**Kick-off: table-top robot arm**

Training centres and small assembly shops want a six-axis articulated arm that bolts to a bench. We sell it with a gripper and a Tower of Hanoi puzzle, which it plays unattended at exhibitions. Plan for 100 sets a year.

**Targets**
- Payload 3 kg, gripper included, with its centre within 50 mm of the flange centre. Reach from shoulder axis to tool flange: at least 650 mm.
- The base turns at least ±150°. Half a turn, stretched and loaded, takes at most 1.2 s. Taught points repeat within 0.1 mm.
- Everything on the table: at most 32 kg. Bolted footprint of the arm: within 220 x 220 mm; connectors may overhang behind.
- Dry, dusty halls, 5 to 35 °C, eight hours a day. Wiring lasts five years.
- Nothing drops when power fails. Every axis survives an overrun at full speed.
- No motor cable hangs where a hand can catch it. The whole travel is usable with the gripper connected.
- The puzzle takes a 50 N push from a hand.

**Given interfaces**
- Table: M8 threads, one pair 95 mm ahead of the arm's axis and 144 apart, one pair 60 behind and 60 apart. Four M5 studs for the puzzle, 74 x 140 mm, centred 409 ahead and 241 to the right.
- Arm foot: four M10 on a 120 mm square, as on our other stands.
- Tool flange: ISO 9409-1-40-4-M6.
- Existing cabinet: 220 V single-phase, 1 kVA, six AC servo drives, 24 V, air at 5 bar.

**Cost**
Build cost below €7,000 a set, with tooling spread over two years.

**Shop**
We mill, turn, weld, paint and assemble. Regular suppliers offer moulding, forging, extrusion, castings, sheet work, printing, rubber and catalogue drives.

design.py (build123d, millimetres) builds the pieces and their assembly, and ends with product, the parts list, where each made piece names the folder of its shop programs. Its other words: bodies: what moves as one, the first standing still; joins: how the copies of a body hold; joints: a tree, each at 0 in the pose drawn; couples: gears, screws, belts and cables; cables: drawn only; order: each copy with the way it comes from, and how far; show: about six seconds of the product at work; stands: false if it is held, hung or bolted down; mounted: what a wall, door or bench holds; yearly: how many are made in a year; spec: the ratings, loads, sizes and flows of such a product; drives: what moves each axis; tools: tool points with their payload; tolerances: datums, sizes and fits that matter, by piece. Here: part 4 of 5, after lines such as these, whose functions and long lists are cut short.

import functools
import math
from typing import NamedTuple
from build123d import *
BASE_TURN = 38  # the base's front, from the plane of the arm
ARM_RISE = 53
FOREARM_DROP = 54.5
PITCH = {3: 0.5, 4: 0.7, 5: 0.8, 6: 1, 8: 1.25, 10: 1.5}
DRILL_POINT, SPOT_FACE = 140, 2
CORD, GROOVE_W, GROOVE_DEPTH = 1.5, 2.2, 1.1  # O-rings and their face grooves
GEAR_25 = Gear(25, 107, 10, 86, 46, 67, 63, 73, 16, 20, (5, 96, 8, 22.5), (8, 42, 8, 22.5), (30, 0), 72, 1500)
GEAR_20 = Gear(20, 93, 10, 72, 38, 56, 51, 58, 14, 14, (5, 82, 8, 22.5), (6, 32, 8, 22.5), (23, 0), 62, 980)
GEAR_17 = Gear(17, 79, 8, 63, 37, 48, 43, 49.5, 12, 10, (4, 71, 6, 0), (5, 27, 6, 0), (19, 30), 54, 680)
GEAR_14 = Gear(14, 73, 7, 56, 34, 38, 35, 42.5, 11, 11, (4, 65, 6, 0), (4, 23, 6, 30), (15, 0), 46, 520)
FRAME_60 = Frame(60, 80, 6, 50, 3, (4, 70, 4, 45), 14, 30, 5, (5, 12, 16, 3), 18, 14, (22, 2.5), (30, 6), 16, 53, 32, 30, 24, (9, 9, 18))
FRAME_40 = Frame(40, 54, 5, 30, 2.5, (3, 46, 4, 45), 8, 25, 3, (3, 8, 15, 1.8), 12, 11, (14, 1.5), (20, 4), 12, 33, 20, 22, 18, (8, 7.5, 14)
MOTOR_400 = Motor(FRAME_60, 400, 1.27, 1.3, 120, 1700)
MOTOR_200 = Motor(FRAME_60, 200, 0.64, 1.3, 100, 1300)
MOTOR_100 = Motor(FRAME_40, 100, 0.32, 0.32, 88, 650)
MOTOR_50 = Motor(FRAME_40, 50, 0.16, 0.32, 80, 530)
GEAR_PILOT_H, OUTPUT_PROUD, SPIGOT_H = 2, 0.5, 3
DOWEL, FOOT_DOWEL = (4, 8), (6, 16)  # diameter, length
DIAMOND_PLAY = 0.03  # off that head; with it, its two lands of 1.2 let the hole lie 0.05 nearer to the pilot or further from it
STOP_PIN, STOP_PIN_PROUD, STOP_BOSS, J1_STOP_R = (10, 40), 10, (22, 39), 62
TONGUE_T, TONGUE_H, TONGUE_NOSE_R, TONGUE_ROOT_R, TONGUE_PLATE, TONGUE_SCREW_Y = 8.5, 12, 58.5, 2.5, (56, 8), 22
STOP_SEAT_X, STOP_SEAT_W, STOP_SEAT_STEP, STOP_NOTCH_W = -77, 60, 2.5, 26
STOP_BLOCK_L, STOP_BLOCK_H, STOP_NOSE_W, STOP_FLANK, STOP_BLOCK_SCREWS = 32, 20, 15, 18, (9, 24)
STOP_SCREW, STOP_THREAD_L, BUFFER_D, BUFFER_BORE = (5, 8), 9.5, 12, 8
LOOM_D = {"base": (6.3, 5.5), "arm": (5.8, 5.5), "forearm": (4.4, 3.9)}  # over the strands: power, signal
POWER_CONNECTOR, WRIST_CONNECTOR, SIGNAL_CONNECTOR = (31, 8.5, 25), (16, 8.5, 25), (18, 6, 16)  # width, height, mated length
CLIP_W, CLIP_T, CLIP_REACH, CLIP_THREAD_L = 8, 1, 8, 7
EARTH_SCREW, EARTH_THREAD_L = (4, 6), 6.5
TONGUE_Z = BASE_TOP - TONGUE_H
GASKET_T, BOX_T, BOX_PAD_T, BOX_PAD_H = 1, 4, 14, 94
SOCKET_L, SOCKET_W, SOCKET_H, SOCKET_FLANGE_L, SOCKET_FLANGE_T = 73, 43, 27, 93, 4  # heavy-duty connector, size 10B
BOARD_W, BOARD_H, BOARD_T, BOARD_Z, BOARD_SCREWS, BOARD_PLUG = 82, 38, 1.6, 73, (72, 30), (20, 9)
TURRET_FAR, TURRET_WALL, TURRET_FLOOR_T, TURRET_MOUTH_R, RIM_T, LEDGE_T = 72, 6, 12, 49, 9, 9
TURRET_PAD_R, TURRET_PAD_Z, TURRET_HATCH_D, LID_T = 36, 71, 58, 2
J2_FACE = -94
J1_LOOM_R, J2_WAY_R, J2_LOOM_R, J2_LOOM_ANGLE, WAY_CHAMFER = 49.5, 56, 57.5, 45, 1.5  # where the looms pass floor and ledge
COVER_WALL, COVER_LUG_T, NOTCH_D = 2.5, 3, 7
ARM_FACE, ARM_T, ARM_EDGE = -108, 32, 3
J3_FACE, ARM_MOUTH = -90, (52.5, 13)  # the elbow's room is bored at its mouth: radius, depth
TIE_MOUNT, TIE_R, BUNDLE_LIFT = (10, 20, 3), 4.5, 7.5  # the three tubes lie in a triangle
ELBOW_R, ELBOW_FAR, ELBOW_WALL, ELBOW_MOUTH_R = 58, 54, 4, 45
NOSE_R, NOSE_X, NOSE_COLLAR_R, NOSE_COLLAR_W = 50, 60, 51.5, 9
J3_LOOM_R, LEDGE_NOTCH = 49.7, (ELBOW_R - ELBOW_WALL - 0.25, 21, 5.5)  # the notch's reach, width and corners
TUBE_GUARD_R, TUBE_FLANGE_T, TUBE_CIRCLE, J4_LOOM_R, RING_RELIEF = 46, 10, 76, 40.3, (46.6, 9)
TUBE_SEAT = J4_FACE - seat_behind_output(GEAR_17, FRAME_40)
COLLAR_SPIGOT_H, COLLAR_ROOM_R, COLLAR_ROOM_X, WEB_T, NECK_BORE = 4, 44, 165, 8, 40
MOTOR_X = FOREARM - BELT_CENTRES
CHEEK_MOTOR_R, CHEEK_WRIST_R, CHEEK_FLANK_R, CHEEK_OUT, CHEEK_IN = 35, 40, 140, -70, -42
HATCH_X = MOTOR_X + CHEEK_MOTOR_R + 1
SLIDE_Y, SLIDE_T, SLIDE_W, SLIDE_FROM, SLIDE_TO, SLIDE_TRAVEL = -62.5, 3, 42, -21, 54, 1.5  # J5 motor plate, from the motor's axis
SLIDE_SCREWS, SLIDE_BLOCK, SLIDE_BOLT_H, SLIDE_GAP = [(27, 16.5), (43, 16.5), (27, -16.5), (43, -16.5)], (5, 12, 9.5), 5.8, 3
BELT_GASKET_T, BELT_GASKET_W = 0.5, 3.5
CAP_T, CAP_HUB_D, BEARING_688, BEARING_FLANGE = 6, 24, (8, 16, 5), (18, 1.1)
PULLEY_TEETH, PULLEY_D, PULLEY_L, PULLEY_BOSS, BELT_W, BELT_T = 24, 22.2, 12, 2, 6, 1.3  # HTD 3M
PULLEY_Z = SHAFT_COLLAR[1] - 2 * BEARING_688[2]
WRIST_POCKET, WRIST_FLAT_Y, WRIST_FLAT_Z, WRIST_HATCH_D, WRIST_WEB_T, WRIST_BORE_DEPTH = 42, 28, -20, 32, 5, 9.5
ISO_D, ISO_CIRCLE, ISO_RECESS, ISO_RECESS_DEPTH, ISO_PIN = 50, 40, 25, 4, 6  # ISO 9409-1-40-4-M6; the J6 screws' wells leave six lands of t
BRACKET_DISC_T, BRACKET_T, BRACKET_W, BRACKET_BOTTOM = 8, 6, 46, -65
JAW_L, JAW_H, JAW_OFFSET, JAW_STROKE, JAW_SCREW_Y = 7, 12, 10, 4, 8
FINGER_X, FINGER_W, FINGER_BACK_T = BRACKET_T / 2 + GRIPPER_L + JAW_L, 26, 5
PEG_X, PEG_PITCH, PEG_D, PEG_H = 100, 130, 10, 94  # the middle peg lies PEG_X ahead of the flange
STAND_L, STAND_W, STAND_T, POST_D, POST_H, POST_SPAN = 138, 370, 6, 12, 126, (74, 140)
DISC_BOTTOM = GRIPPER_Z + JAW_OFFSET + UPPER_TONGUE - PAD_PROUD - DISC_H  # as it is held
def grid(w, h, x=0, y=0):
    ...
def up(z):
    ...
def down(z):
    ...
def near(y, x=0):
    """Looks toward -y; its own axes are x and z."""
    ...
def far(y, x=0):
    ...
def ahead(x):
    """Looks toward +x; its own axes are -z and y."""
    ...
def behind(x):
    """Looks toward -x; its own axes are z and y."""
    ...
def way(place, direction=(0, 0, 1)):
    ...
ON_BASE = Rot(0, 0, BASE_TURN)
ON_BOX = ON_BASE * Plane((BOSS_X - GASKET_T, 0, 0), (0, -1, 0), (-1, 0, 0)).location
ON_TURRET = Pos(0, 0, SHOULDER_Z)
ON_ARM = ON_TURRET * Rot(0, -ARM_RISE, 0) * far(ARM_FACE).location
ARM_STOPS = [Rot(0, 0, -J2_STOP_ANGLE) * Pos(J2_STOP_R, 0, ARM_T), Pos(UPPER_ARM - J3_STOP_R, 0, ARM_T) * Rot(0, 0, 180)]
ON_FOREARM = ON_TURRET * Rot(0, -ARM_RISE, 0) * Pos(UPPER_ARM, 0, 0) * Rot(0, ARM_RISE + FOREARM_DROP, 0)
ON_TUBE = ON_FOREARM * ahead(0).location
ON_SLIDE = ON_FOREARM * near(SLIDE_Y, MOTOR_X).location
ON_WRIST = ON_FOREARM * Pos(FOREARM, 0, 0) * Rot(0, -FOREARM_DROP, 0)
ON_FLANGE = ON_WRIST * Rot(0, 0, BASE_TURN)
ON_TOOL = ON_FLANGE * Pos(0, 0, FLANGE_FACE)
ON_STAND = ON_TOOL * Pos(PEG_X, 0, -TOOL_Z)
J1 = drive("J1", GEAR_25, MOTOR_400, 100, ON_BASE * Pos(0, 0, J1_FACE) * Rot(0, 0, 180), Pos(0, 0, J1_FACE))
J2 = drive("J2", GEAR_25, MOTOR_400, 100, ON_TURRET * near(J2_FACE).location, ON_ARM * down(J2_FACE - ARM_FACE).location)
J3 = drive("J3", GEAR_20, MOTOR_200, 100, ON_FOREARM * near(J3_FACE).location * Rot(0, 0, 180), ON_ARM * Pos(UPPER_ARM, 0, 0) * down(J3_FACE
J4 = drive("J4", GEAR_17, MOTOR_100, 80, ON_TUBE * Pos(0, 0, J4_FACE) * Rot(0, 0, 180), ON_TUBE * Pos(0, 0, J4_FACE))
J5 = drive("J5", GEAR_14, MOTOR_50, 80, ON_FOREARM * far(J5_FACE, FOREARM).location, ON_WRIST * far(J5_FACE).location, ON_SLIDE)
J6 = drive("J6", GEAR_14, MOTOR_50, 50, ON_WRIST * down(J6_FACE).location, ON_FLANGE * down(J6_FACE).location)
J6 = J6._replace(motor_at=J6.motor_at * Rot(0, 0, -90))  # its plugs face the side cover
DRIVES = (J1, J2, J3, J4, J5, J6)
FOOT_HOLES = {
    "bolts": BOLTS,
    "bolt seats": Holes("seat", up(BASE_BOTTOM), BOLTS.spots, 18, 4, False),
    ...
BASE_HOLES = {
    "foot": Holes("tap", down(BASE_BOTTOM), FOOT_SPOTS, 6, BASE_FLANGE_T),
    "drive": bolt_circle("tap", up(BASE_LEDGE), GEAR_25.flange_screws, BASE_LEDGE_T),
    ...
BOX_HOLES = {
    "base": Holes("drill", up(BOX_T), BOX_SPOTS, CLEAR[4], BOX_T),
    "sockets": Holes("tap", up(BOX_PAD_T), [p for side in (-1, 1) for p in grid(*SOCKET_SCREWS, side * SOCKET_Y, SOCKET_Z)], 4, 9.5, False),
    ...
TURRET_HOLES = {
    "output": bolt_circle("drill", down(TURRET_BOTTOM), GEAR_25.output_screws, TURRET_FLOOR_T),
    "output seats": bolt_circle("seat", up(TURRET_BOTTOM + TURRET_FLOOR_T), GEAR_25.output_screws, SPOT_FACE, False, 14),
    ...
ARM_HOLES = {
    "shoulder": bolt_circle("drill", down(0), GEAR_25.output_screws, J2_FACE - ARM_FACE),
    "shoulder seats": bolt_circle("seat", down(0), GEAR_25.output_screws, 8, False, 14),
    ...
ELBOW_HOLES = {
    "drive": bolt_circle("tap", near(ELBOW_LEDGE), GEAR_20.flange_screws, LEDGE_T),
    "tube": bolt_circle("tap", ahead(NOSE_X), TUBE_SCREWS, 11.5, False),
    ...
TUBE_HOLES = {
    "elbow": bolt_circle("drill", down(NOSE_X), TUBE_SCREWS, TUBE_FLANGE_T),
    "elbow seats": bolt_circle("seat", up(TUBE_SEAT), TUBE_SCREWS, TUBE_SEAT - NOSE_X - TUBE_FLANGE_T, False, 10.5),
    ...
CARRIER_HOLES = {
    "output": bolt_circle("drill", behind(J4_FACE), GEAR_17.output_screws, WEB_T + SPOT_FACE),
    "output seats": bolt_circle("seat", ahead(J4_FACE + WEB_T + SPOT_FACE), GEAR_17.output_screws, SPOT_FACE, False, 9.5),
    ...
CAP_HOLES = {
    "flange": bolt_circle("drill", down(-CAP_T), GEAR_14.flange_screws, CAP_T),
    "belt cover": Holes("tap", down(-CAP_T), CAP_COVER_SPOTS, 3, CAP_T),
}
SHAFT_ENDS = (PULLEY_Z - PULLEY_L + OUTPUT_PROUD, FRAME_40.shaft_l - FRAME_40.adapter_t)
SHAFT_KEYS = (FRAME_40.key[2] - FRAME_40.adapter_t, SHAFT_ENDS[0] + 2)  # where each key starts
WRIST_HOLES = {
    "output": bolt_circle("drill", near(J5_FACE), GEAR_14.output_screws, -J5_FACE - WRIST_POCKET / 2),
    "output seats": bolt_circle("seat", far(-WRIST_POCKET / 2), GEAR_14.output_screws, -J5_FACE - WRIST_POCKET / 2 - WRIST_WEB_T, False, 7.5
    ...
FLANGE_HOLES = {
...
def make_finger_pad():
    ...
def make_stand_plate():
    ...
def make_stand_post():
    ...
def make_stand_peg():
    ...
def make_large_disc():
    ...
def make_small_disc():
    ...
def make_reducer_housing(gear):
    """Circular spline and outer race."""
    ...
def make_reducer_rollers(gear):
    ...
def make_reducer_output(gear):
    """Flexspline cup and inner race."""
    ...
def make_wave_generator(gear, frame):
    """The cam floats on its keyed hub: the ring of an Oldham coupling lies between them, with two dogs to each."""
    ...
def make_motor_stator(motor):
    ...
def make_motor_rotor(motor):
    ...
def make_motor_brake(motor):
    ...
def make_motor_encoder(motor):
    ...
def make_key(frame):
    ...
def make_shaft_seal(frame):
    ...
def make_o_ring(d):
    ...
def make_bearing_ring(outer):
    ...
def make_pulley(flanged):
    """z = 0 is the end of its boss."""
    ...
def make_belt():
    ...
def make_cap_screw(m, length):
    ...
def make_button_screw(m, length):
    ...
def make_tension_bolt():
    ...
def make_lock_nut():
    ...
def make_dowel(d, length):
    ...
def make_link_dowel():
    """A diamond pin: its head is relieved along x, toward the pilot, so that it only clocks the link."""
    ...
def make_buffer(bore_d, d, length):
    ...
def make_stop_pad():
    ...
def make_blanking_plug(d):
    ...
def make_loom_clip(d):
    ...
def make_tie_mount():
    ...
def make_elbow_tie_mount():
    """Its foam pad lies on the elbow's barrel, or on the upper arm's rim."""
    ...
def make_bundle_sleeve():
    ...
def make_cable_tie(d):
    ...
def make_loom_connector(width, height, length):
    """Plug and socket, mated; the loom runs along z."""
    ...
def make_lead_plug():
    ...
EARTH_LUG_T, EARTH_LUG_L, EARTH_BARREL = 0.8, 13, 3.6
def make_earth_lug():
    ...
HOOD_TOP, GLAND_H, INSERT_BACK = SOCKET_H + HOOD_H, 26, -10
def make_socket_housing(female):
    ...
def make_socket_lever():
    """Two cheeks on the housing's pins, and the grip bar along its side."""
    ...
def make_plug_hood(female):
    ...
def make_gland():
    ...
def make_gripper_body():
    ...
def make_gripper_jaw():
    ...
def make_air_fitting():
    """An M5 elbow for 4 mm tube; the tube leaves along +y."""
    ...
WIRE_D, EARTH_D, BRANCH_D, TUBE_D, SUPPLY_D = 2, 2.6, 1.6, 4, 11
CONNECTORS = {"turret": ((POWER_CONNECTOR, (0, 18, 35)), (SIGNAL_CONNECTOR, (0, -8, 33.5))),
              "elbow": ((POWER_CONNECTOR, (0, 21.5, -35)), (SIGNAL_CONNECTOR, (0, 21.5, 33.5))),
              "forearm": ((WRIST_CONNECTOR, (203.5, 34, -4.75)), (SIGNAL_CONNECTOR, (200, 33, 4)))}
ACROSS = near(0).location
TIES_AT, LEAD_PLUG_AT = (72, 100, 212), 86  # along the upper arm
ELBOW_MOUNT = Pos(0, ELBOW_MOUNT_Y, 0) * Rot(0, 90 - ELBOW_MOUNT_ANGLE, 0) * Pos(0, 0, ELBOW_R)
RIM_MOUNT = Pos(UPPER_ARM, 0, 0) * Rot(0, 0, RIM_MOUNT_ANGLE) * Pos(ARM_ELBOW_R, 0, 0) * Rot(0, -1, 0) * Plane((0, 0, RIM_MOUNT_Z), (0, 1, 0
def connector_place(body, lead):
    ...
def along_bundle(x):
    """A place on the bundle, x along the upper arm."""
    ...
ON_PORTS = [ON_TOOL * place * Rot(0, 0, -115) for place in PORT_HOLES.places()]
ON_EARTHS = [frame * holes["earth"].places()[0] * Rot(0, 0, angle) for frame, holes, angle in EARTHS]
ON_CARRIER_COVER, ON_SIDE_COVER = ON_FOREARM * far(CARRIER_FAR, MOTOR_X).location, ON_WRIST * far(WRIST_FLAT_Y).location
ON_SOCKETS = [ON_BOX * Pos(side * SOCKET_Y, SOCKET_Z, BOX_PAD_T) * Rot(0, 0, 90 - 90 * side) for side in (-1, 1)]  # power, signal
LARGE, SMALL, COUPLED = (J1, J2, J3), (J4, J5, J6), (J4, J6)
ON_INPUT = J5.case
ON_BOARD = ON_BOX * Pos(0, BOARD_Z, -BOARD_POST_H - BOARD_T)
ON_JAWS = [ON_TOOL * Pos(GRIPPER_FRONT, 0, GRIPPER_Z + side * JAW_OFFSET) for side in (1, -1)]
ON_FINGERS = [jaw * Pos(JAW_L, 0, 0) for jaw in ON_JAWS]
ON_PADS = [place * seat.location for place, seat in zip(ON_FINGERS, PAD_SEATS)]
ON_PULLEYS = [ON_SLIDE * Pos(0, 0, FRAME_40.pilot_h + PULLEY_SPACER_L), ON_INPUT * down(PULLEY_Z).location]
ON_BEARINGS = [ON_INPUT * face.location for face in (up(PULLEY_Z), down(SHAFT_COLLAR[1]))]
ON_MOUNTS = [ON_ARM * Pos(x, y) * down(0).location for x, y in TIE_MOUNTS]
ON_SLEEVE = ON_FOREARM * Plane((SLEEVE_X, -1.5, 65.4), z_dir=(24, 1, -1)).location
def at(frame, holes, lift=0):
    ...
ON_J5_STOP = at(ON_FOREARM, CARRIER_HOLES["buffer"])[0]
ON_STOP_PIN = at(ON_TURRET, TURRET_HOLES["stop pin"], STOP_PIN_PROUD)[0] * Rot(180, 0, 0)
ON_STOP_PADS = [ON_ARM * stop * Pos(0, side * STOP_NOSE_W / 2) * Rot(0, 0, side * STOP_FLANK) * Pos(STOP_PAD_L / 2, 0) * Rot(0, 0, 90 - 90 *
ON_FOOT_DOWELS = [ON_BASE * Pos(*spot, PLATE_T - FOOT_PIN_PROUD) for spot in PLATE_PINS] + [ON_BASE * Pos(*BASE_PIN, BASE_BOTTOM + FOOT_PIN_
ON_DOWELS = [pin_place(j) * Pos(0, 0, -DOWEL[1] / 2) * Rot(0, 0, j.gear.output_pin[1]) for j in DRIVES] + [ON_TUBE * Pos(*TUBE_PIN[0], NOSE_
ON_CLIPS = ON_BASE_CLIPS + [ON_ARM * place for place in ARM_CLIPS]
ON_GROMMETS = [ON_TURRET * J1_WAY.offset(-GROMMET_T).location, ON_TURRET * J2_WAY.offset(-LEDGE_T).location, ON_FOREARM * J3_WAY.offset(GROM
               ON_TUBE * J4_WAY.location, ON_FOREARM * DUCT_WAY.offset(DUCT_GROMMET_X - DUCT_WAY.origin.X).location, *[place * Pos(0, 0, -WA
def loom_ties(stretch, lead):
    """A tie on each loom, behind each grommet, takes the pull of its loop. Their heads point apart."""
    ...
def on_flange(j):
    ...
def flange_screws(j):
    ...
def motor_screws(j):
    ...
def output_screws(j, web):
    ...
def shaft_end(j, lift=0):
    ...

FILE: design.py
def input_ends(lift=0):
    return [ON_INPUT * face.location * Pos(0, 0, OUTPUT_PROUD + lift) for face in (up(SHAFT_ENDS[1]), down(SHAFT_ENDS[0]))]


def seal_place(j):
    return j.motor_at * Pos(0, 0, j.motor.frame.pilot_h + 0.5)


def reducer_ring(j):
    return j.case * Pos(0, 0, GROOVE_DEPTH / 2) * make_o_ring(j.gear.ring_d)


def motor_ring(j):
    return j.motor_at * Pos(0, 0, GROOVE_DEPTH / 2) * make_o_ring(j.motor.frame.ring_d)


if __name__ == "__main__":
    assembly = Compound(children=[
        ON_BASE * make_mounting_plate(),  # Mounting plate-1
        ON_BASE * make_foot(),  # Foot-1
        ON_BASE * make_base(),  # Base-1
        ON_BASE * Pos(STOP_SEAT_X, 0, TONGUE_Z) * make_stop_tongue(),  # Stop tongue-1
        ON_BOX * Pos(0, 0, -GASKET_T) * make_box_gasket(),  # Box gasket-1
        ON_BOX * make_connector_box(),  # Connector box-1
        ON_BOARD * make_battery_board(),  # Battery board-1
        ON_BOX * Pos(0, 0, BOX_T) * make_battery_lid(),  # Battery lid-1
        ON_TURRET * make_turret(),  # Turret-1
        ON_TURRET * Pos(0, 0, TURRET_PAD_Z) * make_turret_lid(),  # Turret lid-1
        ON_TURRET * far(TURRET_FAR).location * make_turret_cover(),  # Turret cover-1
        ON_ARM * make_upper_arm(),  # Upper arm-1
        *[ON_ARM * place * make_stop_block() for place in ARM_STOPS],  # Stop block
        ON_FOREARM * make_elbow_housing(),  # Elbow housing-1
        ON_FOREARM * far(ELBOW_FAR).location * make_elbow_cover(),  # Elbow cover-1
        ON_TUBE * make_forearm_tube(),  # Forearm tube-1
        ON_TUBE * make_forearm_ring(),  # Forearm ring-1
        ON_FOREARM * make_wrist_carrier(),  # Wrist carrier-1
        ON_FOREARM * near(CHEEK_OUT, MOTOR_X).location * make_belt_gasket(),  # Belt gasket-1
        ON_FOREARM * near(CHEEK_OUT - BELT_GASKET_T, MOTOR_X).location * make_belt_cover(),  # Belt cover-1
        ON_CARRIER_COVER * make_carrier_cover(),  # Carrier cover-1
        ON_SLIDE * make_motor_plate(),  # Motor plate-1
        ON_INPUT * make_input_cap(),  # Input cap-1
        ON_INPUT * make_input_shaft(),  # Input shaft-1
        ON_WRIST * make_wrist_body(),  # Wrist body-1
        ON_WRIST * make_wrist_cover(),  # Wrist cover-1
        ON_SIDE_COVER * make_side_cover(),  # Side cover-1
        ON_FLANGE * make_tool_flange(),  # Tool flange-1
        *[on_flange(j) * make_loom_guide_25() for j in (J1, J2)],  # Loom guide 25
        on_flange(J3) * make_loom_guide_20(),  # Loom guide 20-1
        on_flange(J4) * make_loom_guide_17(),  # Loom guide 17-1
        ON_BASE * make_base_liner(),  # Base liner-1
        ON_TURRET * ACROSS * make_turret_liner(),  # Turret liner-1
        ON_FOREARM * ACROSS * make_elbow_liner(),  # Elbow liner-1
        ON_TUBE * make_forearm_liner(),  # Forearm liner-1
        ON_GROMMETS[0] * make_floor_grommet(),  # Floor grommet-1
        ON_GROMMETS[1] * make_ledge_grommet(),  # Ledge grommet-1
        ON_GROMMETS[2] * make_elbow_grommet(),  # Elbow grommet-1
        *[place * make_forearm_grommet() for place in ON_GROMMETS[3:]],  # Forearm grommet

        *[j.case * make_adapter_25() for j in (J1, J2)],  # Adapter 25
        J3.case * make_adapter_20(),  # Adapter 20-1
        J4.case * make_adapter_17(),  # Adapter 17-1
        J6.case * make_adapter_14(),  # Adapter 14-1
        *[j.motor_at * Pos(0, 0, FRAME_60.pilot_h) * make_large_sleeve() for j in LARGE],  # Large sleeve
        *[j.motor_at * Pos(0, 0, FRAME_40.pilot_h) * make_small_sleeve() for j in COUPLED],  # Small sleeve
        ON_SLIDE * Pos(0, 0, FRAME_40.pilot_h) * make_pulley_spacer(),  # Pulley spacer-1
        *[shaft_end(j) * make_large_end_washer() for j in LARGE],  # Large end washer
        *[place * make_small_end_washer() for place in [shaft_end(j) for j in SMALL] + input_ends()],  # Small end washer

        *[j.case * make_reducer_housing(GEAR_25) for j in (J1, J2)],  # Reducer 25 housing
        *[j.case * make_reducer_rollers(GEAR_25) for j in (J1, J2)],  # Reducer 25 crossed rollers
        *[j.output * make_reducer_output(GEAR_25) for j in (J1, J2)],  # Reducer 25 flexspline
        *[j.case * make_wave_generator(GEAR_25, FRAME_60) for j in (J1, J2)],  # Reducer 25 wave generator
        J3.case * make_reducer_housing(GEAR_20),  # Reducer 20 housing-1
        J3.case * make_reducer_rollers(GEAR_20),  # Reducer 20 crossed rollers-1
        J3.output * make_reducer_output(GEAR_20),  # Reducer 20 flexspline-1
        J3.case * make_wave_generator(GEAR_20, FRAME_60),  # Reducer 20 wave generator-1
        J4.case * make_reducer_housing(GEAR_17),  # Reducer 17 housing-1
        J4.case * make_reducer_rollers(GEAR_17),  # Reducer 17 crossed rollers-1
        J4.output * make_reducer_output(GEAR_17),  # Reducer 17 flexspline-1
        J4.case * make_wave_generator(GEAR_17, FRAME_40),  # Reducer 17 wave generator-1
        J5.case * make_reducer_housing(GEAR_14),  # J5 reducer housing-1
        J5.case * make_reducer_rollers(GEAR_14),  # J5 reducer crossed rollers-1
        J5.output * make_reducer_output(GEAR_14),  # J5 reducer flexspline-1
        J5.case * make_wave_generator(GEAR_14, FRAME_40),  # J5 reducer wave generator-1
        J6.case * make_reducer_housing(GEAR_14),  # J6 reducer housing-1
        J6.case * make_reducer_rollers(GEAR_14),  # J6 reducer crossed rollers-1
        J6.output * make_reducer_output(GEAR_14),  # J6 reducer flexspline-1
        J6.motor_at * Pos(0, 0, FRAME_40.adapter_t) * make_wave_generator(GEAR_14, FRAME_40),  # J6 reducer wave generator-1

        *[j.motor_at * make_motor_stator(MOTOR_400) for j in (J1, J2)],  # Motor 400 stator
        *[j.motor_at * make_motor_rotor(MOTOR_400) for j in (J1, J2)],  # Motor 400 rotor
        *[j.motor_at * make_motor_brake(MOTOR_400) for j in (J1, J2)],  # Motor 400 brake
        *[j.motor_at * make_motor_encoder(MOTOR_400) for j in (J1, J2)],  # Motor 400 encoder
        J3.motor_at * make_motor_stator(MOTOR_200),  # Motor 200 stator-1
        J3.motor_at * make_motor_rotor(MOTOR_200),  # Motor 200 rotor-1
        J3.motor_at * make_motor_brake(MOTOR_200),  # Motor 200 brake-1
        J3.motor_at * make_motor_encoder(MOTOR_200),  # Motor 200 encoder-1
        J4.motor_at * make_motor_stator(MOTOR_100),  # Motor 100 stator-1
        J4.motor_at * make_motor_rotor(MOTOR_100),  # Motor 100 rotor-1
        J4.motor_at * make_motor_brake(MOTOR_100),  # Motor 100 brake-1
        J4.motor_at * make_motor_encoder(MOTOR_100),  # Motor 100 encoder-1
        *[j.motor_at * make_motor_stator(MOTOR_50) for j in (J5, J6)],  # Motor 50 stator
        *[j.motor_at * make_motor_rotor(MOTOR_50) for j in (J5, J6)],  # Motor 50 rotor
        *[j.motor_at * make_motor_brake(MOTOR_50) for j in (J5, J6)],  # Motor 50 brake
        *[j.motor_at * make_motor_encoder(MOTOR_50) for j in (J5, J6)],  # Motor 50 encoder

        *[j.motor_at * Pos(0, 0, FRAME_60.key[2]) * make_key(FRAME_60) for j in LARGE],  # Large key
        *[j.motor_at * Pos(0, 0, FRAME_40.key[2]) * make_key(FRAME_40) for j in SMALL],  # Small key
        *[ON_INPUT * Pos(0, 0, start) * make_key(FRAME_40) for start in SHAFT_KEYS],  # Small key
        *[seal_place(j) * make_shaft_seal(FRAME_60) for j in LARGE],  # Large shaft seal
        *[seal_place(j) * make_shaft_seal(FRAME_40) for j in COUPLED],  # Small shaft seal
        *[motor_ring(j) for j in LARGE],  # Large motor O-ring
        *[motor_ring(j) for j in COUPLED],  # Small motor O-ring
        *[reducer_ring(j) for j in (J1, J2)],  # Reducer 25 O-ring
        reducer_ring(J3),  # Reducer 20 O-ring-1
        reducer_ring(J4),  # Reducer 17 O-ring-1
        *[reducer_ring(j) for j in (J5, J6)],  # Reducer 14 O-ring
        *[p * make_bearing_ring(True) for p in ON_BEARINGS],  # Input bearing outer ring
        *[p * make_bearing_ring(False) for p in ON_BEARINGS],  # Input bearing inner ring
        ON_PULLEYS[0] * make_pulley(True),  # Pulley-1
        ON_PULLEYS[1] * make_pulley(False),  # Plain pulley-1
        ON_PULLEYS[0] * Pos(0, 0, PULLEY_BOSS + 2) * make_belt(),  # Belt-1
        ON_SLIDE * behind(SLIDE_TO + SLIDE_GAP - 12).location * Pos(SLIDE_BOLT_H, 0, 0) * make_tension_bolt(),  # Tension bolt-1
        ON_SLIDE * behind(SLIDE_TO - SLIDE_BLOCK[0]).location * Pos(SLIDE_BOLT_H, 0, 0) * make_lock_nut(),  # Lock nut-1
        ON_STOP_PIN * make_dowel(*STOP_PIN),  # Stop pin-1
        *[p * make_button_screw(6, 20) for p in at(ON_BASE, BASE_HOLES["tongue"], TONGUE_PLATE[1])],  # Tongue screw
        *[p * make_stop_pad() for p in ON_STOP_PADS],  # Stop pad
        *[p * make_cap_screw(8, 35) for p in at(ON_ARM, ARM_HOLES["stops"], STOP_BLOCK_H)],  # Stop block screw
        ON_J5_STOP * make_cap_screw(*STOP_SCREW),  # Stop screw-1
        ON_J5_STOP * make_buffer(BUFFER_BORE, BUFFER_D, STOP_SCREW[0]),  # Stop buffer-1
        *[p * make_dowel(*FOOT_DOWEL) for p in ON_FOOT_DOWELS],  # Foot dowel
        *[p * make_link_dowel() for p in ON_DOWELS],  # Link dowel
        ON_FOREARM * ahead(HATCH_X).location * make_blanking_plug(NECK_BORE),  # Carrier blanking plug-1

        *[p * make_cap_screw(10, 20) for p in at(ON_BASE, FOOT_HOLES["bolt seats"], -4)],  # Foot bolt
        *[p * make_cap_screw(6, 16) for p in at(ON_BASE, FOOT_HOLES["base seats"], -6.5)],  # Base screw
        *[p * make_cap_screw(5, 30) for j in (J1, J2) for p in flange_screws(j)],  # Reducer 25 screw
        *[p * make_cap_screw(5, 35) for p in flange_screws(J3)],  # Reducer 20 screw
        *[p * make_cap_screw(4, 25) for j in COUPLED for p in flange_screws(j)],  # Small reducer screw
        *[p * make_cap_screw(4, 20) for p in at(ON_INPUT, CAP_HOLES["flange"])],  # Input cap screw
        *[p * make_cap_screw(8, 20) for p in output_screws(J1, TURRET_FLOOR_T - SPOT_FACE)],  # Turret screw
        *[p * make_cap_screw(8, 16) for p in output_screws(J2, J2_FACE - ARM_FACE - 8)],  # Shoulder ring screw, thread lock
        *[p * make_cap_screw(6, 20) for p in output_screws(J3, J3_FACE - ARM_FACE - 6)],  # Elbow ring screw
        *[p * make_cap_screw(6, 20) for p in at(ON_TUBE, TUBE_HOLES["elbow seats"], NOSE_X + TUBE_FLANGE_T - TUBE_SEAT)],  # Tube screw
        *[p * make_cap_screw(5, 16) for p in output_screws(J4, WEB_T)],  # Carrier screw
        *[p * make_cap_screw(4, 12) for j in (J5, J6) for p in output_screws(j, WRIST_WEB_T)],  # Wrist screw
        *[p * make_cap_screw(4, 12) for j in LARGE for p in motor_screws(j)],  # Large motor screw
        *[p * make_cap_screw(3, 10) for j in COUPLED for p in motor_screws(j)],  # Small motor screw
        *[p * make_cap_screw(3, 8) for p in motor_screws(J5)],  # J5 motor screw
        *[shaft_end(j, FRAME_60.washer[1]) * make_cap_screw(5, 12) for j in LARGE],  # Large shaft screw, thread lock
        *[p * make_button_screw(3, 8) for p in [shaft_end(j, FRAME_40.washer[1]) for j in SMALL] + input_ends(FRAME_40.washer[1])],  # Small shaft screw, thread lock
        *[p * make_button_screw(3, 8) for p in at(ON_FOREARM, CARRIER_HOLES["slide"], SLIDE_T)],  # Motor plate screw
        *[p * make_button_screw(3, 6) for p in at(ON_TURRET, TURRET_HOLES["lid"], LID_T) + at(ON_BOX, BOX_HOLES["lid"], LID_T)],  # Lid screw
        *[p * make_button_screw(3, 8) for p in at(ON_TURRET, TURRET_HOLES["cover"], COVER_LUG_T) + at(ON_FOREARM, ELBOW_HOLES["cover"], COVER_LUG_T)],  # Cover screw
        *[p * make_button_screw(3, 8) for p in at(ON_FOREARM, CARRIER_HOLES["cover"], COVER_LUG_T) + at(ON_WRIST, WRIST_HOLES["cover"], COVER_LUG_T)],  # Cover screw
        *[p * make_button_screw(3, 8) for p in at(ON_WRIST, WRIST_HOLES["side cover"], COVER_LUG_T)],  # Cover screw
        *[ON_FOREARM * near(CHEEK_OUT - BELT_GASKET_T - COVER_LUG_T, MOTOR_X).location * Pos(spot) * make_button_screw(3, 8) for spot in BELT_COVER_SPOTS],  # Belt cover screw
        *[p * make_button_screw(4, 12) for p in at(ON_BOX, BOX_HOLES["base"])],  # Box screw
        *[p * make_button_screw(4, 12) for p in at(ON_BOX, BOX_HOLES["sockets"], SOCKET_FLANGE_T)],  # Socket screw

        ON_SOCKETS[0] * make_socket_housing(False),  # Socket housing-1
        ON_SOCKETS[0] * make_socket_lever(),  # Socket lever-1
        ON_SOCKETS[0] * make_plug_hood(True),  # Plug hood-1
        ON_SOCKETS[1] * make_socket_housing(True),  # Signal socket housing-1
        ON_SOCKETS[1] * make_socket_lever(),  # Signal socket lever-1
        ON_SOCKETS[1] * make_plug_hood(False),  # Signal plug hood-1
        *[p * Pos(0, 0, HOOD_TOP) * make_gland() for p in ON_SOCKETS],  # Cable gland
        *[p * make_button_screw(3, 6) for p in at(ON_BOX, BOX_HOLES["board"], BOARD_T)],  # Board screw
        *[p * make_earth_lug() for p in ON_EARTHS],  # Earth lug
        *[p * Pos(0, 0, EARTH_LUG_T) * make_button_screw(*EARTH_SCREW) for p in ON_EARTHS],  # Earth screw
        *[connector_place(body, 0) * make_loom_connector(*POWER_CONNECTOR) for body in ("turret", "elbow")],  # Loom connector
        connector_place("forearm", 0) * make_loom_connector(*WRIST_CONNECTOR),  # Wrist connector-1
        *[connector_place(body, 1) * make_loom_connector(*SIGNAL_CONNECTOR) for body in CONNECTORS],  # Signal connector
        ON_CLIPS[0] * make_loom_clip(LOOM_D["base"][0]),  # Base power clip-1
        ON_CLIPS[1] * make_loom_clip(LOOM_D["base"][1]),  # Base signal clip-1
        *[p * make_loom_clip(LOOM_D["arm"][0]) for p in ON_CLIPS[2:4]],  # Arm power clip
        *[p * make_loom_clip(LOOM_D["arm"][1]) for p in ON_CLIPS[4:]],  # Arm signal clip
        *[p * Pos(0, 0, 2 * CLIP_T) * make_button_screw(3, 8) for p in ON_CLIPS],  # Clamp screw
        *[tie for tie in loom_ties("base", 0)],  # Base power tie
        *[tie for tie in loom_ties("base", 1)],  # Base signal tie
        *[tie for tie in loom_ties("arm", 0)],  # Arm power tie
        *[tie for tie in loom_ties("arm", 1)],  # Arm signal tie
        *[tie for tie in loom_ties("forearm", 0)],  # Forearm power tie
        *[tie for tie in loom_ties("forearm", 1)],  # Forearm signal tie
        *[p * make_tie_mount() for p in ON_MOUNTS],  # Tie mount
        *[p * make_elbow_tie_mount() for p in (ON_FOREARM * ELBOW_MOUNT, ON_ARM * RIM_MOUNT)],  # Elbow tie mount
        ON_SLEEVE * make_bundle_sleeve(),  # Bundle sleeve-1
        *[along_bundle(x) * make_cable_tie(2 * TIE_R) for x in TIES_AT],  # Cable tie
        along_bundle(LEAD_PLUG_AT) * Pos(0, 0, TUBE_D / math.sqrt(3)) * make_lead_plug(),  # Lead plug-1

        at(ON_FLANGE, FLANGE_HOLES["pin"], -6)[0] * make_dowel(ISO_PIN, 14),  # Flange pin-1
        ON_TOOL * make_gripper_bracket(),  # Gripper bracket-1
        *[p * make_cap_screw(6, 16) for p in at(ON_FLANGE, FLANGE_HOLES["tool"], BRACKET_DISC_T)],  # Bracket screw
        ON_TOOL * make_gripper_body(),  # Gripper body-1
        *[p * make_cap_screw(3, 12) for p in at(ON_TOOL, BRACKET_HOLES["gripper"])],  # Gripper screw
        ON_JAWS[0] * make_gripper_jaw(),  # Upper jaw-1
        ON_JAWS[1] * Rot(180, 0, 0) * make_gripper_jaw(),  # Lower jaw-1
        ON_FINGERS[0] * make_upper_finger(),  # Upper finger-1
        ON_FINGERS[1] * make_lower_finger(),  # Lower finger-1
        *[p * make_finger_pad() for p in ON_PADS],  # Finger pad
        *[p * make_cap_screw(3, 10) for jaw in ON_JAWS for p in at(jaw, JAW_HOLES, FINGER_BACK_T)],  # Finger screw
        *[p * make_air_fitting() for p in ON_PORTS],  # Air fitting

        ON_STAND * Pos(0, 0, POST_H) * make_stand_plate(),  # Stand plate-1
        *[ON_STAND * Pos(x, y) * make_stand_post() for x, y in grid(*POST_SPAN)],  # Stand post

        *[ON_STAND * Pos(x, y) * down(POST_H + STAND_T + PEG_H).location * make_stand_peg() for x, y in PEG_SPOTS],  # Stand peg
        *[ON_STAND * Pos(x, y, POST_H + STAND_T) * make_button_screw(5, 12) for x, y in grid(*POST_SPAN)],  # Stand screw
        *[ON_STAND * Pos(x, y) * down(POST_H).location * make_button_screw(5, 12) for x, y in PEG_SPOTS],  # Stand screw
        ON_TOOL * Pos(PEG_X, 0, DISC_BOTTOM) * make_large_disc(),  # Large disc-1
        ON_STAND * Pos(0, PEG_PITCH, POST_H + STAND_T) * make_small_disc(),  # Small disc-1
    ])


# ================================================================ The product
RED, BLACK, BLUE = "#b52238 paint", "#17181b paint", "#3f7fd0 plastic"
COVER_GREY, SOCKET_GREY = "#22282e paint", "#85898f paint"
WROUGHT, CAST, STEEL = "aluminium 6061-T6", "aluminium A356", "steel C45"  # the castings leave the foundry heat treated to T6, 170 MPa yield at least
MADE = {
    "Mounting plate": (WROUGHT, "aluminium"), "Foot": ("mild steel S235", "blackened steel"), "Base": (CAST, RED), "Stop tongue": ("structural steel S355", RED),
    "Box gasket": ("rubber NBR", "black rubber"), "Connector box": (WROUGHT, BLACK), "Battery board": ("FR4", "green plastic"), "Battery lid": ("aluminium 5052-H32", BLACK),
    "Turret": (CAST, RED), "Turret lid": ("aluminium 5052-H32", RED), "Turret cover": ("PA12", BLACK),
    "Upper arm": (CAST, RED), "Stop block": (WROUGHT, RED),
    "Elbow housing": (CAST, RED), "Elbow cover": ("PA12", BLACK), "Forearm tube": (WROUGHT, BLACK), "Forearm ring": (WROUGHT, BLACK),
    "Wrist carrier": (CAST, RED), "Belt gasket": ("rubber NBR", "black rubber"), "Belt cover": ("PA12", COVER_GREY), "Carrier cover": ("PA12", BLACK),
    "Motor plate": ("mild steel S235", "zinc steel"), "Input cap": (WROUGHT, "aluminium"), "Input shaft": (STEEL, "blackened steel"),
    "Wrist body": (WROUGHT, RED), "Wrist cover": ("PA12", BLACK), "Side cover": ("PA12", BLACK), "Tool flange": ("aluminium 7075-T6", "#17181b anodised aluminium"),
    **{f"Loom guide {size}": ("PA12", "white plastic") for size in (25, 20, 17)},
    **{f"{link} liner": ("PA12", "white plastic") for link in ("Base", "Turret", "Elbow", "Forearm")},
    **{f"{place} grommet": ("rubber NBR", "black rubber") for place in ("Floor", "Ledge", "Elbow", "Forearm")},
    **{f"Adapter {size}": (WROUGHT, "aluminium") for size in (25, 20, 17, 14)},
    **{name: (STEEL, "blackened steel") for name in ("Pulley spacer", "Large end washer", "Small end washer")},
    "Large sleeve": (STEEL, "steel"), "Small sleeve": (STEEL, "steel"),
    "Gripper bracket": (WROUGHT, BLACK), "Upper finger": (WROUGHT, BLACK), "Lower finger": (WROUGHT, BLACK),
    "Stand plate": ("aluminium 5052-H32", BLACK), "Stand post": (WROUGHT, "aluminium"), "Stand peg": (WROUGHT, "aluminium"),
    "Large disc": ("acetal (POM)", BLUE), "Small disc": ("acetal (POM)", BLUE), "Finger pad": ("rubber NBR", "black rubber"),
}
BLACK_SCREWS = {
    "Foot bolt": "ISO4762 M10x20", "Base screw": "ISO4762 M6x16", "Reducer 25 screw": "ISO4762 M5x30", "Reducer 20 screw": "ISO4762 M5x35",
    "Small reducer screw": "ISO4762 M4x25", "Input cap screw": "ISO4762 M4x20", "Turret screw": "ISO4762 M8x20", "Shoulder ring screw, thread lock": "ISO4762 M8x16",
    "Elbow ring screw": "ISO4762 M6x20", "Tube screw": "ISO4762 M6x20", "Carrier screw": "ISO4762 M5x16", "Wrist screw": "ISO4762 M4x12",
    "Large motor screw": "ISO4762 M4x12", "Small motor screw": "ISO4762 M3x10", "Large shaft screw, thread lock": "ISO4762 M5x12", "Bracket screw": "ISO4762 M6x16",
    "Stop screw": "ISO4762 M5x8", "Stop block screw": "ISO4762 M8x35", "J5 motor screw": "ISO4762 M3x8",
    "Finger screw": "ISO4762 M3x10", "Small shaft screw, thread lock": "ISO7380 M3x8", "Cover screw": "ISO7380 M3x8", "Lid screw": "ISO7380 M3x6",
}
BRIGHT_SCREWS = {"Belt cover screw": "ISO7380 M3x8", "Gripper screw": "ISO4762 M3x12", "Stand screw": "ISO7380 M5x12"}
STANDARD = {
    "Motor plate screw": "ISO7380 M3x8", "Box screw": "ISO7380 M4x12", "Socket screw": "ISO7380 M4x12",
    "Board screw": "ISO7380 M3x6", "Earth screw": "ISO7380 M4x6", "Clamp screw": "ISO7380 M3x8", "Tongue screw": "ISO7380 M6x20",
    "Tension bolt": "ISO4017 M3x12", "Lock nut": "ISO4032 M3", "Flange pin": "ISO2338 6x14",
    "Foot dowel": "ISO2338 {}x{}".format(*FOOT_DOWEL),
    "Large motor O-ring": f"ORING {FRAME_60.ring_d}x{CORD}", "Small motor O-ring": f"ORING {FRAME_40.ring_d}x{CORD}",
    **{f"Reducer {gear.size} O-ring": f"ORING {gear.ring_d}x{CORD}" for gear in (GEAR_25, GEAR_20, GEAR_17, GEAR_14)},
}
REDUCERS = {"J1": ("Reducer 25", 1), "J2": ("Reducer 25", 2), "J3": ("Reducer 20", 1), "J4": ("Reducer 17", 1), "J5": ("J5 reducer", 1), "J6": ("J6 reducer", 1)}
MOTOR_COPY = {"J1": 1, "J2": 2, "J3": 1, "J4": 1, "J5": 1, "J6": 2}


def bought(name, material, finish, grams, threads=None):
    return {"bought": name, "material": material, "finish": finish, "grams": round(grams, 1), **({"threads": threads} if threads else {})}


def tapped(*sets):
    return [{"male": False, "d": h.d, "pitch": PITCH[h.d], "from": list(a.position), "to": list(b.position)} for h in sets for a, b in zip(h.places(), h.places(-h.depth))]


def stud(d, length, pitch=None):
    return [{"male": True, "d": d, "pitch": pitch or PITCH[d], "from": [0, 0, 0], "to": [0, 0, -length]}]


def reducer_pieces(j):
    name, grams = REDUCERS[j.name][0], j.gear.grams
    series = "high-torque series, " if j.gear is GEAR_25 else ""
    sold = f"strain wave reducer size {j.gear.size}, {j.ratio}:1, {series}housed cup type with crossed roller output bearing and Oldham coupling in the wave generator"
    return {f"{name} housing": bought(sold, "steel", "steel", 0.57 * grams), f"{name} crossed rollers": bought(sold, "steel", "steel", 0.025 * grams),
            f"{name} flexspline": bought(sold, "steel", "steel", 0.285 * grams, tapped(output_holes(j.gear))), f"{name} wave generator": bought(sold, "steel", "steel", 0.12 * grams)}


def motor_pieces(m):
    sold = f"AC servo motor {m.watts} W 220 V, {m.newton_metres} N m, 3000 rpm (6000 at most), {m.frame.width} frame, with 24 V brake {m.brake_newton_metres} N m, 17-bit absolute encoder and thermal protector"
    return {f"Motor {m.watts} stator": bought(sold, "steel", BLACK, 0.5 * m.grams), f"Motor {m.watts} rotor": bought(sold, "steel", "steel", 0.2 * m.grams, tapped(shaft_end_hole(m.frame))),
            f"Motor {m.watts} brake": bought(sold, "steel", "dark grey paint", 0.24 * m.grams), f"Motor {m.watts} encoder": bought(sold, "PBT-GF30", "black plastic", 0.06 * m.grams)}


GRIPPER = "pneumatic parallel gripper with double-acting cylinder, bore 12, stroke 12, 48 N at 5 bar, jaws coupled by rack and pinion, with reed switch"
# The two connectors differ in gender and are coded, so that neither hood seats on the other's housing; each live side is the female one.
SOCKET = "heavy-duty connector 10B, 24 poles 10 A 400 V, keyed and coded, power inlet: male insert in a bulkhead housing with lever, female insert in a top-entry hood"
SIGNAL_SOCKET = "heavy-duty connector 10B, 24 gold-plated signal poles, keyed and coded: female insert in a bulkhead housing with lever, male insert in a top-entry hood"
UNITS = {
    **{name: piece for j in DRIVES for name, piece in {**reducer_pieces(j), **motor_pieces(j.motor)}.items()},
    "Large key": bought("parallel key DIN 6885 A 5x5x12", "steel", "steel", 2.1), "Small key": bought("parallel key 3x3x8, round-ended", "steel", "steel", 0.5),
    "Large shaft seal": bought("radial lip seal 18x30x6 NBR", "rubber NBR", "black rubber", 4), "Small shaft seal": bought("radial lip seal 12x20x4 NBR", "rubber NBR", "black rubber", 1.5),
    **{f"Input bearing {part} ring": bought("flanged ball bearing F688-2RS, 8x16x5, flange 18x1.1", "steel", "steel", grams) for part, grams in (("outer", 3.1), ("inner", 1.4))},
    "Pulley": bought("toothed pulley HTD 3M, 24 teeth, with two flanges, bore 8 with keyway", "aluminium", "aluminium", 10),
    "Plain pulley": bought("toothed pulley HTD 3M, 24 teeth, without flanges, bore 8 with keyway", "aluminium", "aluminium", 9),
    "Belt": bought("toothed belt HTD 282-3M-6, 3 mm pitch", "rubber CR", "black rubber", 4),
    "Link dowel": bought(f"diamond locating pin, hardened, head {DOWEL[0] - DIAMOND_PLAY:g} x 4, press shank 4 x 4", "steel", "steel", 0.6),
    "Stop buffer": bought("polyurethane tube 12x8, cut 5 long", "TPU", "#d9a520 plastic", 0.4),
    "Stop pin": bought("hardened dowel pin ISO 8734 A {}x{}".format(*STOP_PIN), "steel", "steel", 24.5),
    "Stop pad": bought("polyurethane bar 20x12, 90 Shore A, cut 14 long", "TPU", "black rubber", 4),
    "Carrier blanking plug": bought(f"blanking plug {NECK_BORE}", "TPE", "black rubber", 3),
    **{f"{kind} housing": bought(sold, "aluminium", SOCKET_GREY, 160) for kind, sold in (("Socket", SOCKET), ("Signal socket", SIGNAL_SOCKET))},
    **{f"{kind} lever": bought(sold, "PC", "#74787e plastic", 20) for kind, sold in (("Socket", SOCKET), ("Signal socket", SIGNAL_SOCKET))},
    **{f"{kind} hood": bought(sold, "aluminium", SOCKET_GREY, 170, [{"male": False, "d": 20, "pitch": 1.5, "from": [0, 0, HOOD_TOP], "to": [0, 0, HOOD_TOP - 8]}])
       for kind, sold in (("Plug", SOCKET), ("Signal plug", SIGNAL_SOCKET))},
    "Cable gland": bought("cable gland M20x1.5, nickel-plated brass", "brass", "chrome", 38, stud(20, 7, 1.5)),
    "Earth lug": bought("ring terminal M4", "copper", "steel", 0.8),
    **{f"{stretch.title()} {kind} clip": bought(f"P-clip for a bundle of {d}, M3", "PA6", "white plastic", 0.4) for stretch in ("base", "arm") for kind, d in zip(("power", "signal"), LOOM_D[stretch])},
    **{name: bought("self-adhesive cable tie mount 20x10, with its tie", "PA6", "white plastic", 0.7) for name in ("Tie mount", "Elbow tie mount")},
    "Bundle sleeve": bought("heat-shrink tube 12, cut 14 long", "HDPE", "black plastic", 0.3),
    **{name: bought(f"in-line connector with crimp terminals, {poles} poles at 3 mm pitch, keyed and latched, 600 V 10 A", "PA6", "white plastic", grams)
       for name, poles, grams in (("Loom connector", 20, 8), ("Wrist connector", 10, 4))},
    "Signal connector": bought("in-line connector with crimp terminals, 16 poles at 2 mm pitch, keyed and latched, 100 V 2 A", "PA6", "white plastic", 2),
    **{name: bought("cable tie 2.5", "PA6", "white plastic", 0.2) for name in ("Cable tie", *[f"{stretch.title()} {kind} tie" for stretch in LOOM_D for kind in ("power", "signal")])},
    "Lead plug": bought("in-line sensor plug, 2 poles, keyed", "PA6", "black plastic", 1),
    "Gripper body": bought(GRIPPER, "aluminium", "dark grey paint", 125, tapped(GRIPPER_HOLES, PORT_HOLES)),
    **{name: bought(GRIPPER, "steel", "steel", 26, tapped(JAW_HOLES)) for name in ("Upper jaw", "Lower jaw")},
    "Air fitting": bought("push-in elbow M5 for 4 mm tube", "brass", "steel", 4, stud(5, 4)),
}


def copies(name, count, first=1):
    return [f"{name}-{first + k}" for k in range(count)]


def kit(j):
    """The copies in one joint's drive."""
    (gear, g), m, large = REDUCERS[j.name], MOTOR_COPY[j.name], j in LARGE
    size, n = ("Large", LARGE.index(j) + 1) if large else ("Small", SMALL.index(j) + 1)
    c = n if large or j is J5 else COUPLED.index(j) + 1
    parts = {part: f"{gear} {part}-{g}" for part in ("housing", "crossed rollers", "flexspline", "wave generator")}
    parts |= {part: f"Motor {j.motor.watts} {part}-{m}" for part in ("stator", "rotor", "brake", "encoder")}
    parts |= {part: f"{size} {part}-{n}" for part in ("key", "end washer", "shaft screw, thread lock")}
    parts |= {"dowel": f"Link dowel-{DRIVES.index(j) + 1}"}
    parts |= {"motor screws": copies("J5 motor screw", 4) if j is J5 else copies(f"{size} motor screw", 4, 4 * c - 3), "O-ring": f"Reducer {j.gear.size} O-ring-{m}"}
    if j is not J5:
        parts |= {part: f"{size} {part}-{c}" for part in ("sleeve", "shaft seal", "motor O-ring")} | {"adapter": f"Adapter {j.gear.size}-{g}"}
    if j.gear is not GEAR_14:
        parts |= {"guide": f"Loom guide {j.gear.size}-{g}"}
    return parts


KIT = {j.name: kit(j) for j in DRIVES}
FLANGE_SCREWS = {"J1": copies("Reducer 25 screw", 8), "J2": copies("Reducer 25 screw", 8, 9), "J3": copies("Reducer 20 screw", 8),
                 "J4": copies("Small reducer screw", 6), "J5": copies("Input cap screw", 6), "J6": copies("Small reducer screw", 6, 7)}
OUTPUT_SCREWS = {"J1": copies("Turret screw", 8), "J2": copies("Shoulder ring screw, thread lock", 8), "J3": copies("Elbow ring screw", 8),
                 "J4": copies("Carrier screw", 6), "J5": copies("Wrist screw", 6), "J6": copies("Wrist screw", 6, 7)}


def pick(name, *parts):
    return [KIT[name][part] for part in parts if part in KIT[name]]


def case_side(name):
    return pick(name, "housing", "crossed rollers", "stator", "brake", "encoder", "O-ring", "shaft seal", "motor O-ring", "adapter", "guide") + KIT[name]["motor screws"] + FLANGE_SCREWS[name]


def output_side(name):
    return pick(name, "flexspline", "dowel") + OUTPUT_SCREWS[name]


def ties(stretch, k):
    return [f"{stretch} power tie-{k}", f"{stretch} signal tie-{k}"]


def earth(k):
    return [f"Earth lug-{k}", f"Earth screw-{k}"]


BODIES = {
    "base": ["Base-1"],
    "turret": ["Turret-1", "Turret lid-1", "Turret cover-1", "Turret liner-1", "Stop pin-1", *copies("Lid screw", 4), *copies("Cover screw", 4), "Floor grommet-1", "Ledge grommet-1",
               "Loom connector-1", "Signal connector-1", *ties("Base", 1), *ties("Arm", 1), *earth(3), *output_side("J1"), *case_side("J2")],
    "upper arm": ["Upper arm-1", *earth(4), *copies("Stop block", 2), *copies("Stop pad", 4), *copies("Stop block screw", 4), *copies("Arm power clip", 2), *copies("Arm signal clip", 2),
                  *copies("Clamp screw", 4, 3), *copies("Tie mount", 2), "Elbow tie mount-2", *copies("Cable tie", 3), "Lead plug-1", *output_side("J2"), *output_side("J3")],
    "elbow": ["Elbow housing-1", "Elbow cover-1", "Elbow liner-1", "Forearm tube-1", "Forearm liner-1", "Link dowel-7", *copies("Cover screw", 4, 5), *copies("Tube screw", 4), "Loom connector-2", "Signal connector-2",
              "Elbow grommet-1", "Forearm grommet-1", "Elbow tie mount-1", "Bundle sleeve-1", *ties("Arm", 2), *ties("Forearm", 1), *earth(5), *case_side("J3"), *case_side("J4")],
    "forearm": ["Wrist carrier-1", "Forearm ring-1", "Belt gasket-1", "Belt cover-1", "Carrier cover-1", "Motor plate-1", "Input cap-1", "Belt-1", "Tension bolt-1", "Lock nut-1", "Stop screw-1", "Stop buffer-1", "Carrier blanking plug-1",
                *copies("Input bearing outer ring", 2), *copies("Motor plate screw", 4), *copies("Cover screw", 2, 9), *copies("Belt cover screw", 7),
                "Wrist connector-1", "Signal connector-3", *copies("Forearm grommet", 2, 2), *ties("Forearm", 2), *ties("Forearm", 3), *earth(6), *output_side("J4"), *case_side("J5")],
    "wrist": ["Wrist body-1", "Wrist cover-1", "Side cover-1", *copies("Cover screw", 6, 11), "Forearm grommet-4", *ties("Forearm", 4), *earth(7), *output_side("J5"), *case_side("J6")],
    "tool": ["Tool flange-1", "Flange pin-1", "Gripper bracket-1", "Gripper body-1", *copies("Bracket screw", 4), *copies("Gripper screw", 4), *copies("Air fitting", 2), *output_side("J6"),
             "Large disc-1"],  # the disc is squeezed between both fingers, and stays behind when they open over the plate
    "upper jaw": ["Upper jaw-1", "Upper finger-1", "Finger pad-1", *copies("Finger screw", 2)],
    "lower jaw": ["Lower jaw-1", "Lower finger-1", "Finger pad-2", *copies("Finger screw", 2, 3)],
    **{f"{j.name} rotor": pick(j.name, "rotor", "sleeve", "key", "end washer", "shaft screw, thread lock") + (["Pulley spacer-1", "Pulley-1"] if j is J5 else pick(j.name, "wave generator")) for j in DRIVES},
    "J5 input": ["Input shaft-1", "Plain pulley-1", *pick("J5", "wave generator"), *copies("Input bearing inner ring", 2), *copies("Small key", 2, 4), *copies("Small end washer", 2, 4),
                 *copies("Small shaft screw, thread lock", 2, 4)],
}
LINKS = ["base", "turret", "upper arm", "elbow", "forearm", "wrist", "tool"]


def hinge(name, on, moves, place, sign=1, **more):
    return {"name": name, "type": "hinge", "on": on, "moves": moves, "at": list(place.position), "axis": way(place, (0, 0, sign)), **more}


# Each axis: travel, angle in this pose, degrees a second, N m rated and at peak. Positive raises J2, J3 and J5.
# Each torque is the reducer's rating, or what the motor gives through it at 70% if that is less (J4 rated, J6 at peak).
# J1 and J2 have the high-torque size 25 unit, and their drives limit the peak; stretched level with 3 kg, J2 holds about 70 N m.
AXES = {"J1": ((-170, 170), -BASE_TURN, 210, 87, 157), "J2": ((-45, 150), ARM_RISE, 180, 87, 157), "J3": ((-150, 150), -ARM_RISE - FOREARM_DROP, 225, 40, 82),
        "J4": ((-190, 190), 0, 375, 18, 43), "J5": ((-125, 125), FOREARM_DROP - 90, 375, 7.8, 23), "J6": ((-360, 360), 0, 500, 5.4, 17)}
JOINTS = [
    *[hinge(j.name, LINKS[k], LINKS[k + 1], j.case * Pos(0, 0, j.gear.length - j.gear.output_t / 2), -1 if j is J5 else 1, range=[end - AXES[j.name][1] for end in AXES[j.name][0]])
      for k, j in enumerate(DRIVES)],
    *[hinge(f"{j.name} rotor", LINKS[k], f"{j.name} rotor", j.motor_at) for k, j in enumerate(DRIVES)],
    hinge("J5 input", "forearm", "J5 input", ON_INPUT * Pos(0, 0, PULLEY_Z + BEARING_688[2]), -1),
    # Each jaw has 6 of stroke. It meets the disc 2 before its end, so that the air presses on the disc; those 2 are left out
    *[{"name": name, "type": "slide", "on": "tool", "moves": body, "at": list(place.position), "axis": [0, 0, side], "range": [0, JAW_STROKE]}
      for name, body, place, side in zip(("grip", "lower jaw"), ("upper jaw", "lower jaw"), ON_JAWS, (1, -1))],
]
COUPLES = [
    *[{"follows": "J5 input" if j is J5 else f"{j.name} rotor", "drive": j.name, "ratio": j.ratio if j is J3 else -j.ratio,
       "between": pick(j.name, "wave generator", "housing" if j is J3 else "flexspline"), "unit": True} for j in DRIVES],
    {"follows": "J5 rotor", "drive": "J5 input", "between": ["Pulley-1", "Plain pulley-1"], "belt": "Belt-1"},
    {"follows": "lower jaw", "drive": "grip", "ratio": 1, "between": ["Lower jaw-1", "Upper jaw-1"], "unit": True},
]
JOINS = [
    *[[*pick(j.name, "shaft seal", "adapter"), "press"] for j in DRIVES if j is not J5],
    *[[ring_copy, "Input cap-1", "press"] for ring_copy in copies("Input bearing outer ring", 2)],
    *[[grommet, link, "press"] for grommet, link in (("Floor grommet-1", "Turret-1"), ("Ledge grommet-1", "Turret-1"), ("Elbow grommet-1", "Elbow housing-1"), ("Forearm grommet-1", "Forearm tube-1"),
                                                     ("Forearm grommet-2", "Wrist carrier-1"), ("Forearm grommet-3", "Carrier cover-1"), ("Forearm grommet-4", "Side cover-1"))],
    *[[f"{liner} liner-1", f"{link}-1", "glue"] for liner, link in (("Base", "Base"), ("Turret", "Turret"), ("Elbow", "Elbow housing"), ("Forearm", "Forearm tube"))],
    *[[*pick(j.name, "guide", "housing"), "glue"] for j in (J1, J2, J3, J4)],
    *[[dowel, link, "press"] for dowel, link in zip(copies("Link dowel", 7), ("Turret-1", "Upper arm-1", "Upper arm-1", "Wrist carrier-1", "Wrist body-1", "Tool flange-1", "Forearm tube-1"))],
    *[[dowel, "Foot-1", "press"] for dowel in copies("Foot dowel", 3)],
    *[[pad, f"Stop block-{k // 2 + 1}", "glue"] for k, pad in enumerate(copies("Stop pad", 4))],
    ["Stop pin-1", "Turret-1", "press"], ["Stop buffer-1", "Stop screw-1", "press"],
    *[[mount, "Upper arm-1", "glue"] for mount in (*copies("Tie mount", 2), "Elbow tie mount-2")], ["Elbow tie mount-1", "Elbow housing-1", "glue"],
    ["Forearm ring-1", "Wrist carrier-1", "press"], ["Carrier blanking plug-1", "Wrist carrier-1", "press"],
    ["Flange pin-1", "Gripper bracket-1", "press"],
    ["Finger pad-1", "Upper finger-1", "glue"], ["Finger pad-2", "Lower finger-1", "glue"],  # rubber-toughened cyanoacrylate, on seats that are masked from the paint
    ["Small disc-1", "Stand plate-1", "rests"],
]


def put(names, place=None, travel=40, direction=(0, 0, 1)):
    step = {"put": [names] if isinstance(names, str) else list(names)}
    return step | {"from": way(place, direction), "travel": travel} if place is not None else step


def group(name, *steps):
    return {"group": name, "steps": list(steps)}


BACK, SIDE = (0, 0, -1), (1, 0, 0)


def motor_unit(name):
    return pick(name, "stator", "rotor", "brake", "encoder")


def reducer_unit(name):
    return pick(name, "housing", "crossed rollers", "flexspline")


def drive_steps(j):
    """A drive is built on the bench, from its adapter. Its motor screws get their last torque while the reducer runs at 100 rpm, and so centres the motor.

    The sleeve goes on the shaft first, and enters the seal from behind, with its lip."""
    k, on = KIT[j.name], j.motor_at
    motor = group(f"{j.name} motor", put(motor_unit(j.name)), put(k["sleeve"], on))
    return group(f"{j.name} drive", put(k["adapter"]), put(k["shaft seal"], on, 20, BACK), put(k["motor O-ring"], on, 10, BACK), motor, put(f"@{j.name} motor", on, 45, BACK),
                 put(k["motor screws"], on, j.motor.length + 15, BACK), put(k["key"], on, 60, SIDE), put(k["wave generator"], on, 25), put(k["end washer"], on, 10),
                 put(k["shaft screw, thread lock"], on, 20), put(k["O-ring"], on, 30), put(reducer_unit(j.name), on, 35), *[put(guide, on, 45) for guide in pick(j.name, "guide")])


def moved(names, place, *moves):
    """A way in by several straight moves, given from its place outward."""
    return put(names) | {"path": [way(place, move) for move in moves]}


def dowel_step(j):
    return put(pick(j.name, "dowel"), j.output, 25, BACK)


def earth_steps(k, travel):
    return [put(name, ON_EARTHS[k - 1], travel) for name in earth(k)]


def tied(*names):
    return {"put": list(names), "in_place": "tied"}


# Screws in drives, link joints and stops are set with thread lock, which also seals the sleeves on their shafts.
# Each length of loom comes finished and tested. Its plugs pass the open ways as each link or cover goes on, and before the drive beside them goes in;
# only then are the slit grommets put round it and pressed into the ways. While the J1, J3 or J4 drive goes in or out, the looms lie in its liner's slit.
# The plugs are mated before the covers close. The looms have no steps of their own
ORDER = [
    put("Mounting plate-1"),
    group("foot", put("Foot-1"), put(copies("Foot dowel", 2), ON_BASE, 20, BACK), put("Foot dowel-3", ON_BASE, 20)),
    group("column", put("Base-1"), put("@foot", ON_BASE, 15, BACK), put(copies("Base screw", 6), ON_BASE, 30, BACK), put("Base liner-1", ON_BASE, 60)),
    put("@column", ON_BASE, 20), put(copies("Foot bolt", 4), ON_BASE, 220),
    drive_steps(J1), put("@J1 drive", J1.case, 200), put(FLANGE_SCREWS["J1"], J1.case, 80),
    put(["Base power clip-1", "Base signal clip-1"], ON_BOX, 40), put(copies("Clamp screw", 2), ON_BOX, 40), *earth_steps(2, 40),
    group("turret", put("Turret-1"), dowel_step(J1), put("Stop pin-1", ON_TURRET, 45, BACK), put("Turret liner-1", J2.case, 45)),
    put("@turret", ON_TURRET, 20), put(OUTPUT_SCREWS["J1"], ON_TURRET, 170), put("Stop tongue-1", ON_BOX, 25), put(copies("Tongue screw", 2), ON_BOX, 25),
    moved("Floor grommet-1", ON_TURRET, (0, 0, 15), (J1_LOOM_R, 0, 0), (0, 0, 140)), moved("Ledge grommet-1", ON_GROMMETS[1], (0, 0, -10), (0, -J2_WAY_R, 0), (0, 0, -105)),
    tied(*ties("Base", 1), *ties("Arm", 1)),
    drive_steps(J2), put("@J2 drive", J2.case, 180), put(FLANGE_SCREWS["J2"], J2.case, 70),
    {"put": ["Signal connector-1"], "path": [[0, 0, 60]]}, {"put": ["Loom connector-1"], "path": [[0, 0, 8], [0, -18, 0], [0, 0, 50]]}, *earth_steps(3, 30),
    put("Turret lid-1", ON_TURRET, 10), put(copies("Lid screw", 4), ON_TURRET, 15), put("Turret cover-1", J2.case, 30, BACK), put(copies("Cover screw", 4), J2.case, 40, BACK),
    *[group(f"stop {k}", put(f"Stop block-{k}"), put(copies("Stop pad", 2, 2 * k - 1), ON_ARM, 25)) for k in (1, 2)],
    group("upper arm", put("Upper arm-1"), dowel_step(J2), dowel_step(J3), put("@stop 1", ON_ARM, 10), put("@stop 2", ON_ARM, 10), put(copies("Stop block screw", 4), ON_ARM, 45),
          put(copies("Arm power clip", 2) + copies("Arm signal clip", 2), ON_ARM), put(copies("Clamp screw", 4, 3), ON_ARM), *earth_steps(4, 40), put(copies("Tie mount", 2), ON_ARM, 10, BACK)),
    put("@upper arm", J2.case, 40), put(OUTPUT_SCREWS["J2"], J2.case, 30),
    drive_steps(J3),
    group("elbow", put("Elbow housing-1"), put("Elbow liner-1", J3.case, 45),
          *[moved(name, ON_FOREARM, (0, 0, -at[2]), (0, -125, 0)) for name, (_, at) in zip(("Loom connector-2", "Signal connector-2"), CONNECTORS["elbow"])],
          moved("Elbow grommet-1", ON_FOREARM, (J3_LOOM_R, 0, 0), (0, -65, 0)), tied(*ties("Arm", 2)), put("@J3 drive", J3.case, 160), put(FLANGE_SCREWS["J3"], J3.case, 70)),
    put("@elbow", J3.case, 40, BACK), put(OUTPUT_SCREWS["J3"], J3.case, 35),
    group("tube", put("Forearm tube-1"), put("Link dowel-7", ON_TUBE, 15, BACK)),
    put("@tube", ON_TUBE, 15), put(copies("Tube screw", 4), ON_TUBE, 100), put("Forearm liner-1", ON_TUBE, 25),
    moved("Forearm grommet-1", ON_TUBE, (0, 0, 20), (0, -J4_LOOM_R, 0), (0, 0, 85)), tied(*ties("Forearm", 1)),
    drive_steps(J4), put("@J4 drive", ON_TUBE, 125), put(FLANGE_SCREWS["J4"], ON_TUBE, 60),
    *earth_steps(5, 25), put("Elbow cover-1", J3.case, 25, BACK), put(copies("Cover screw", 4, 5), J3.case, 35, BACK),
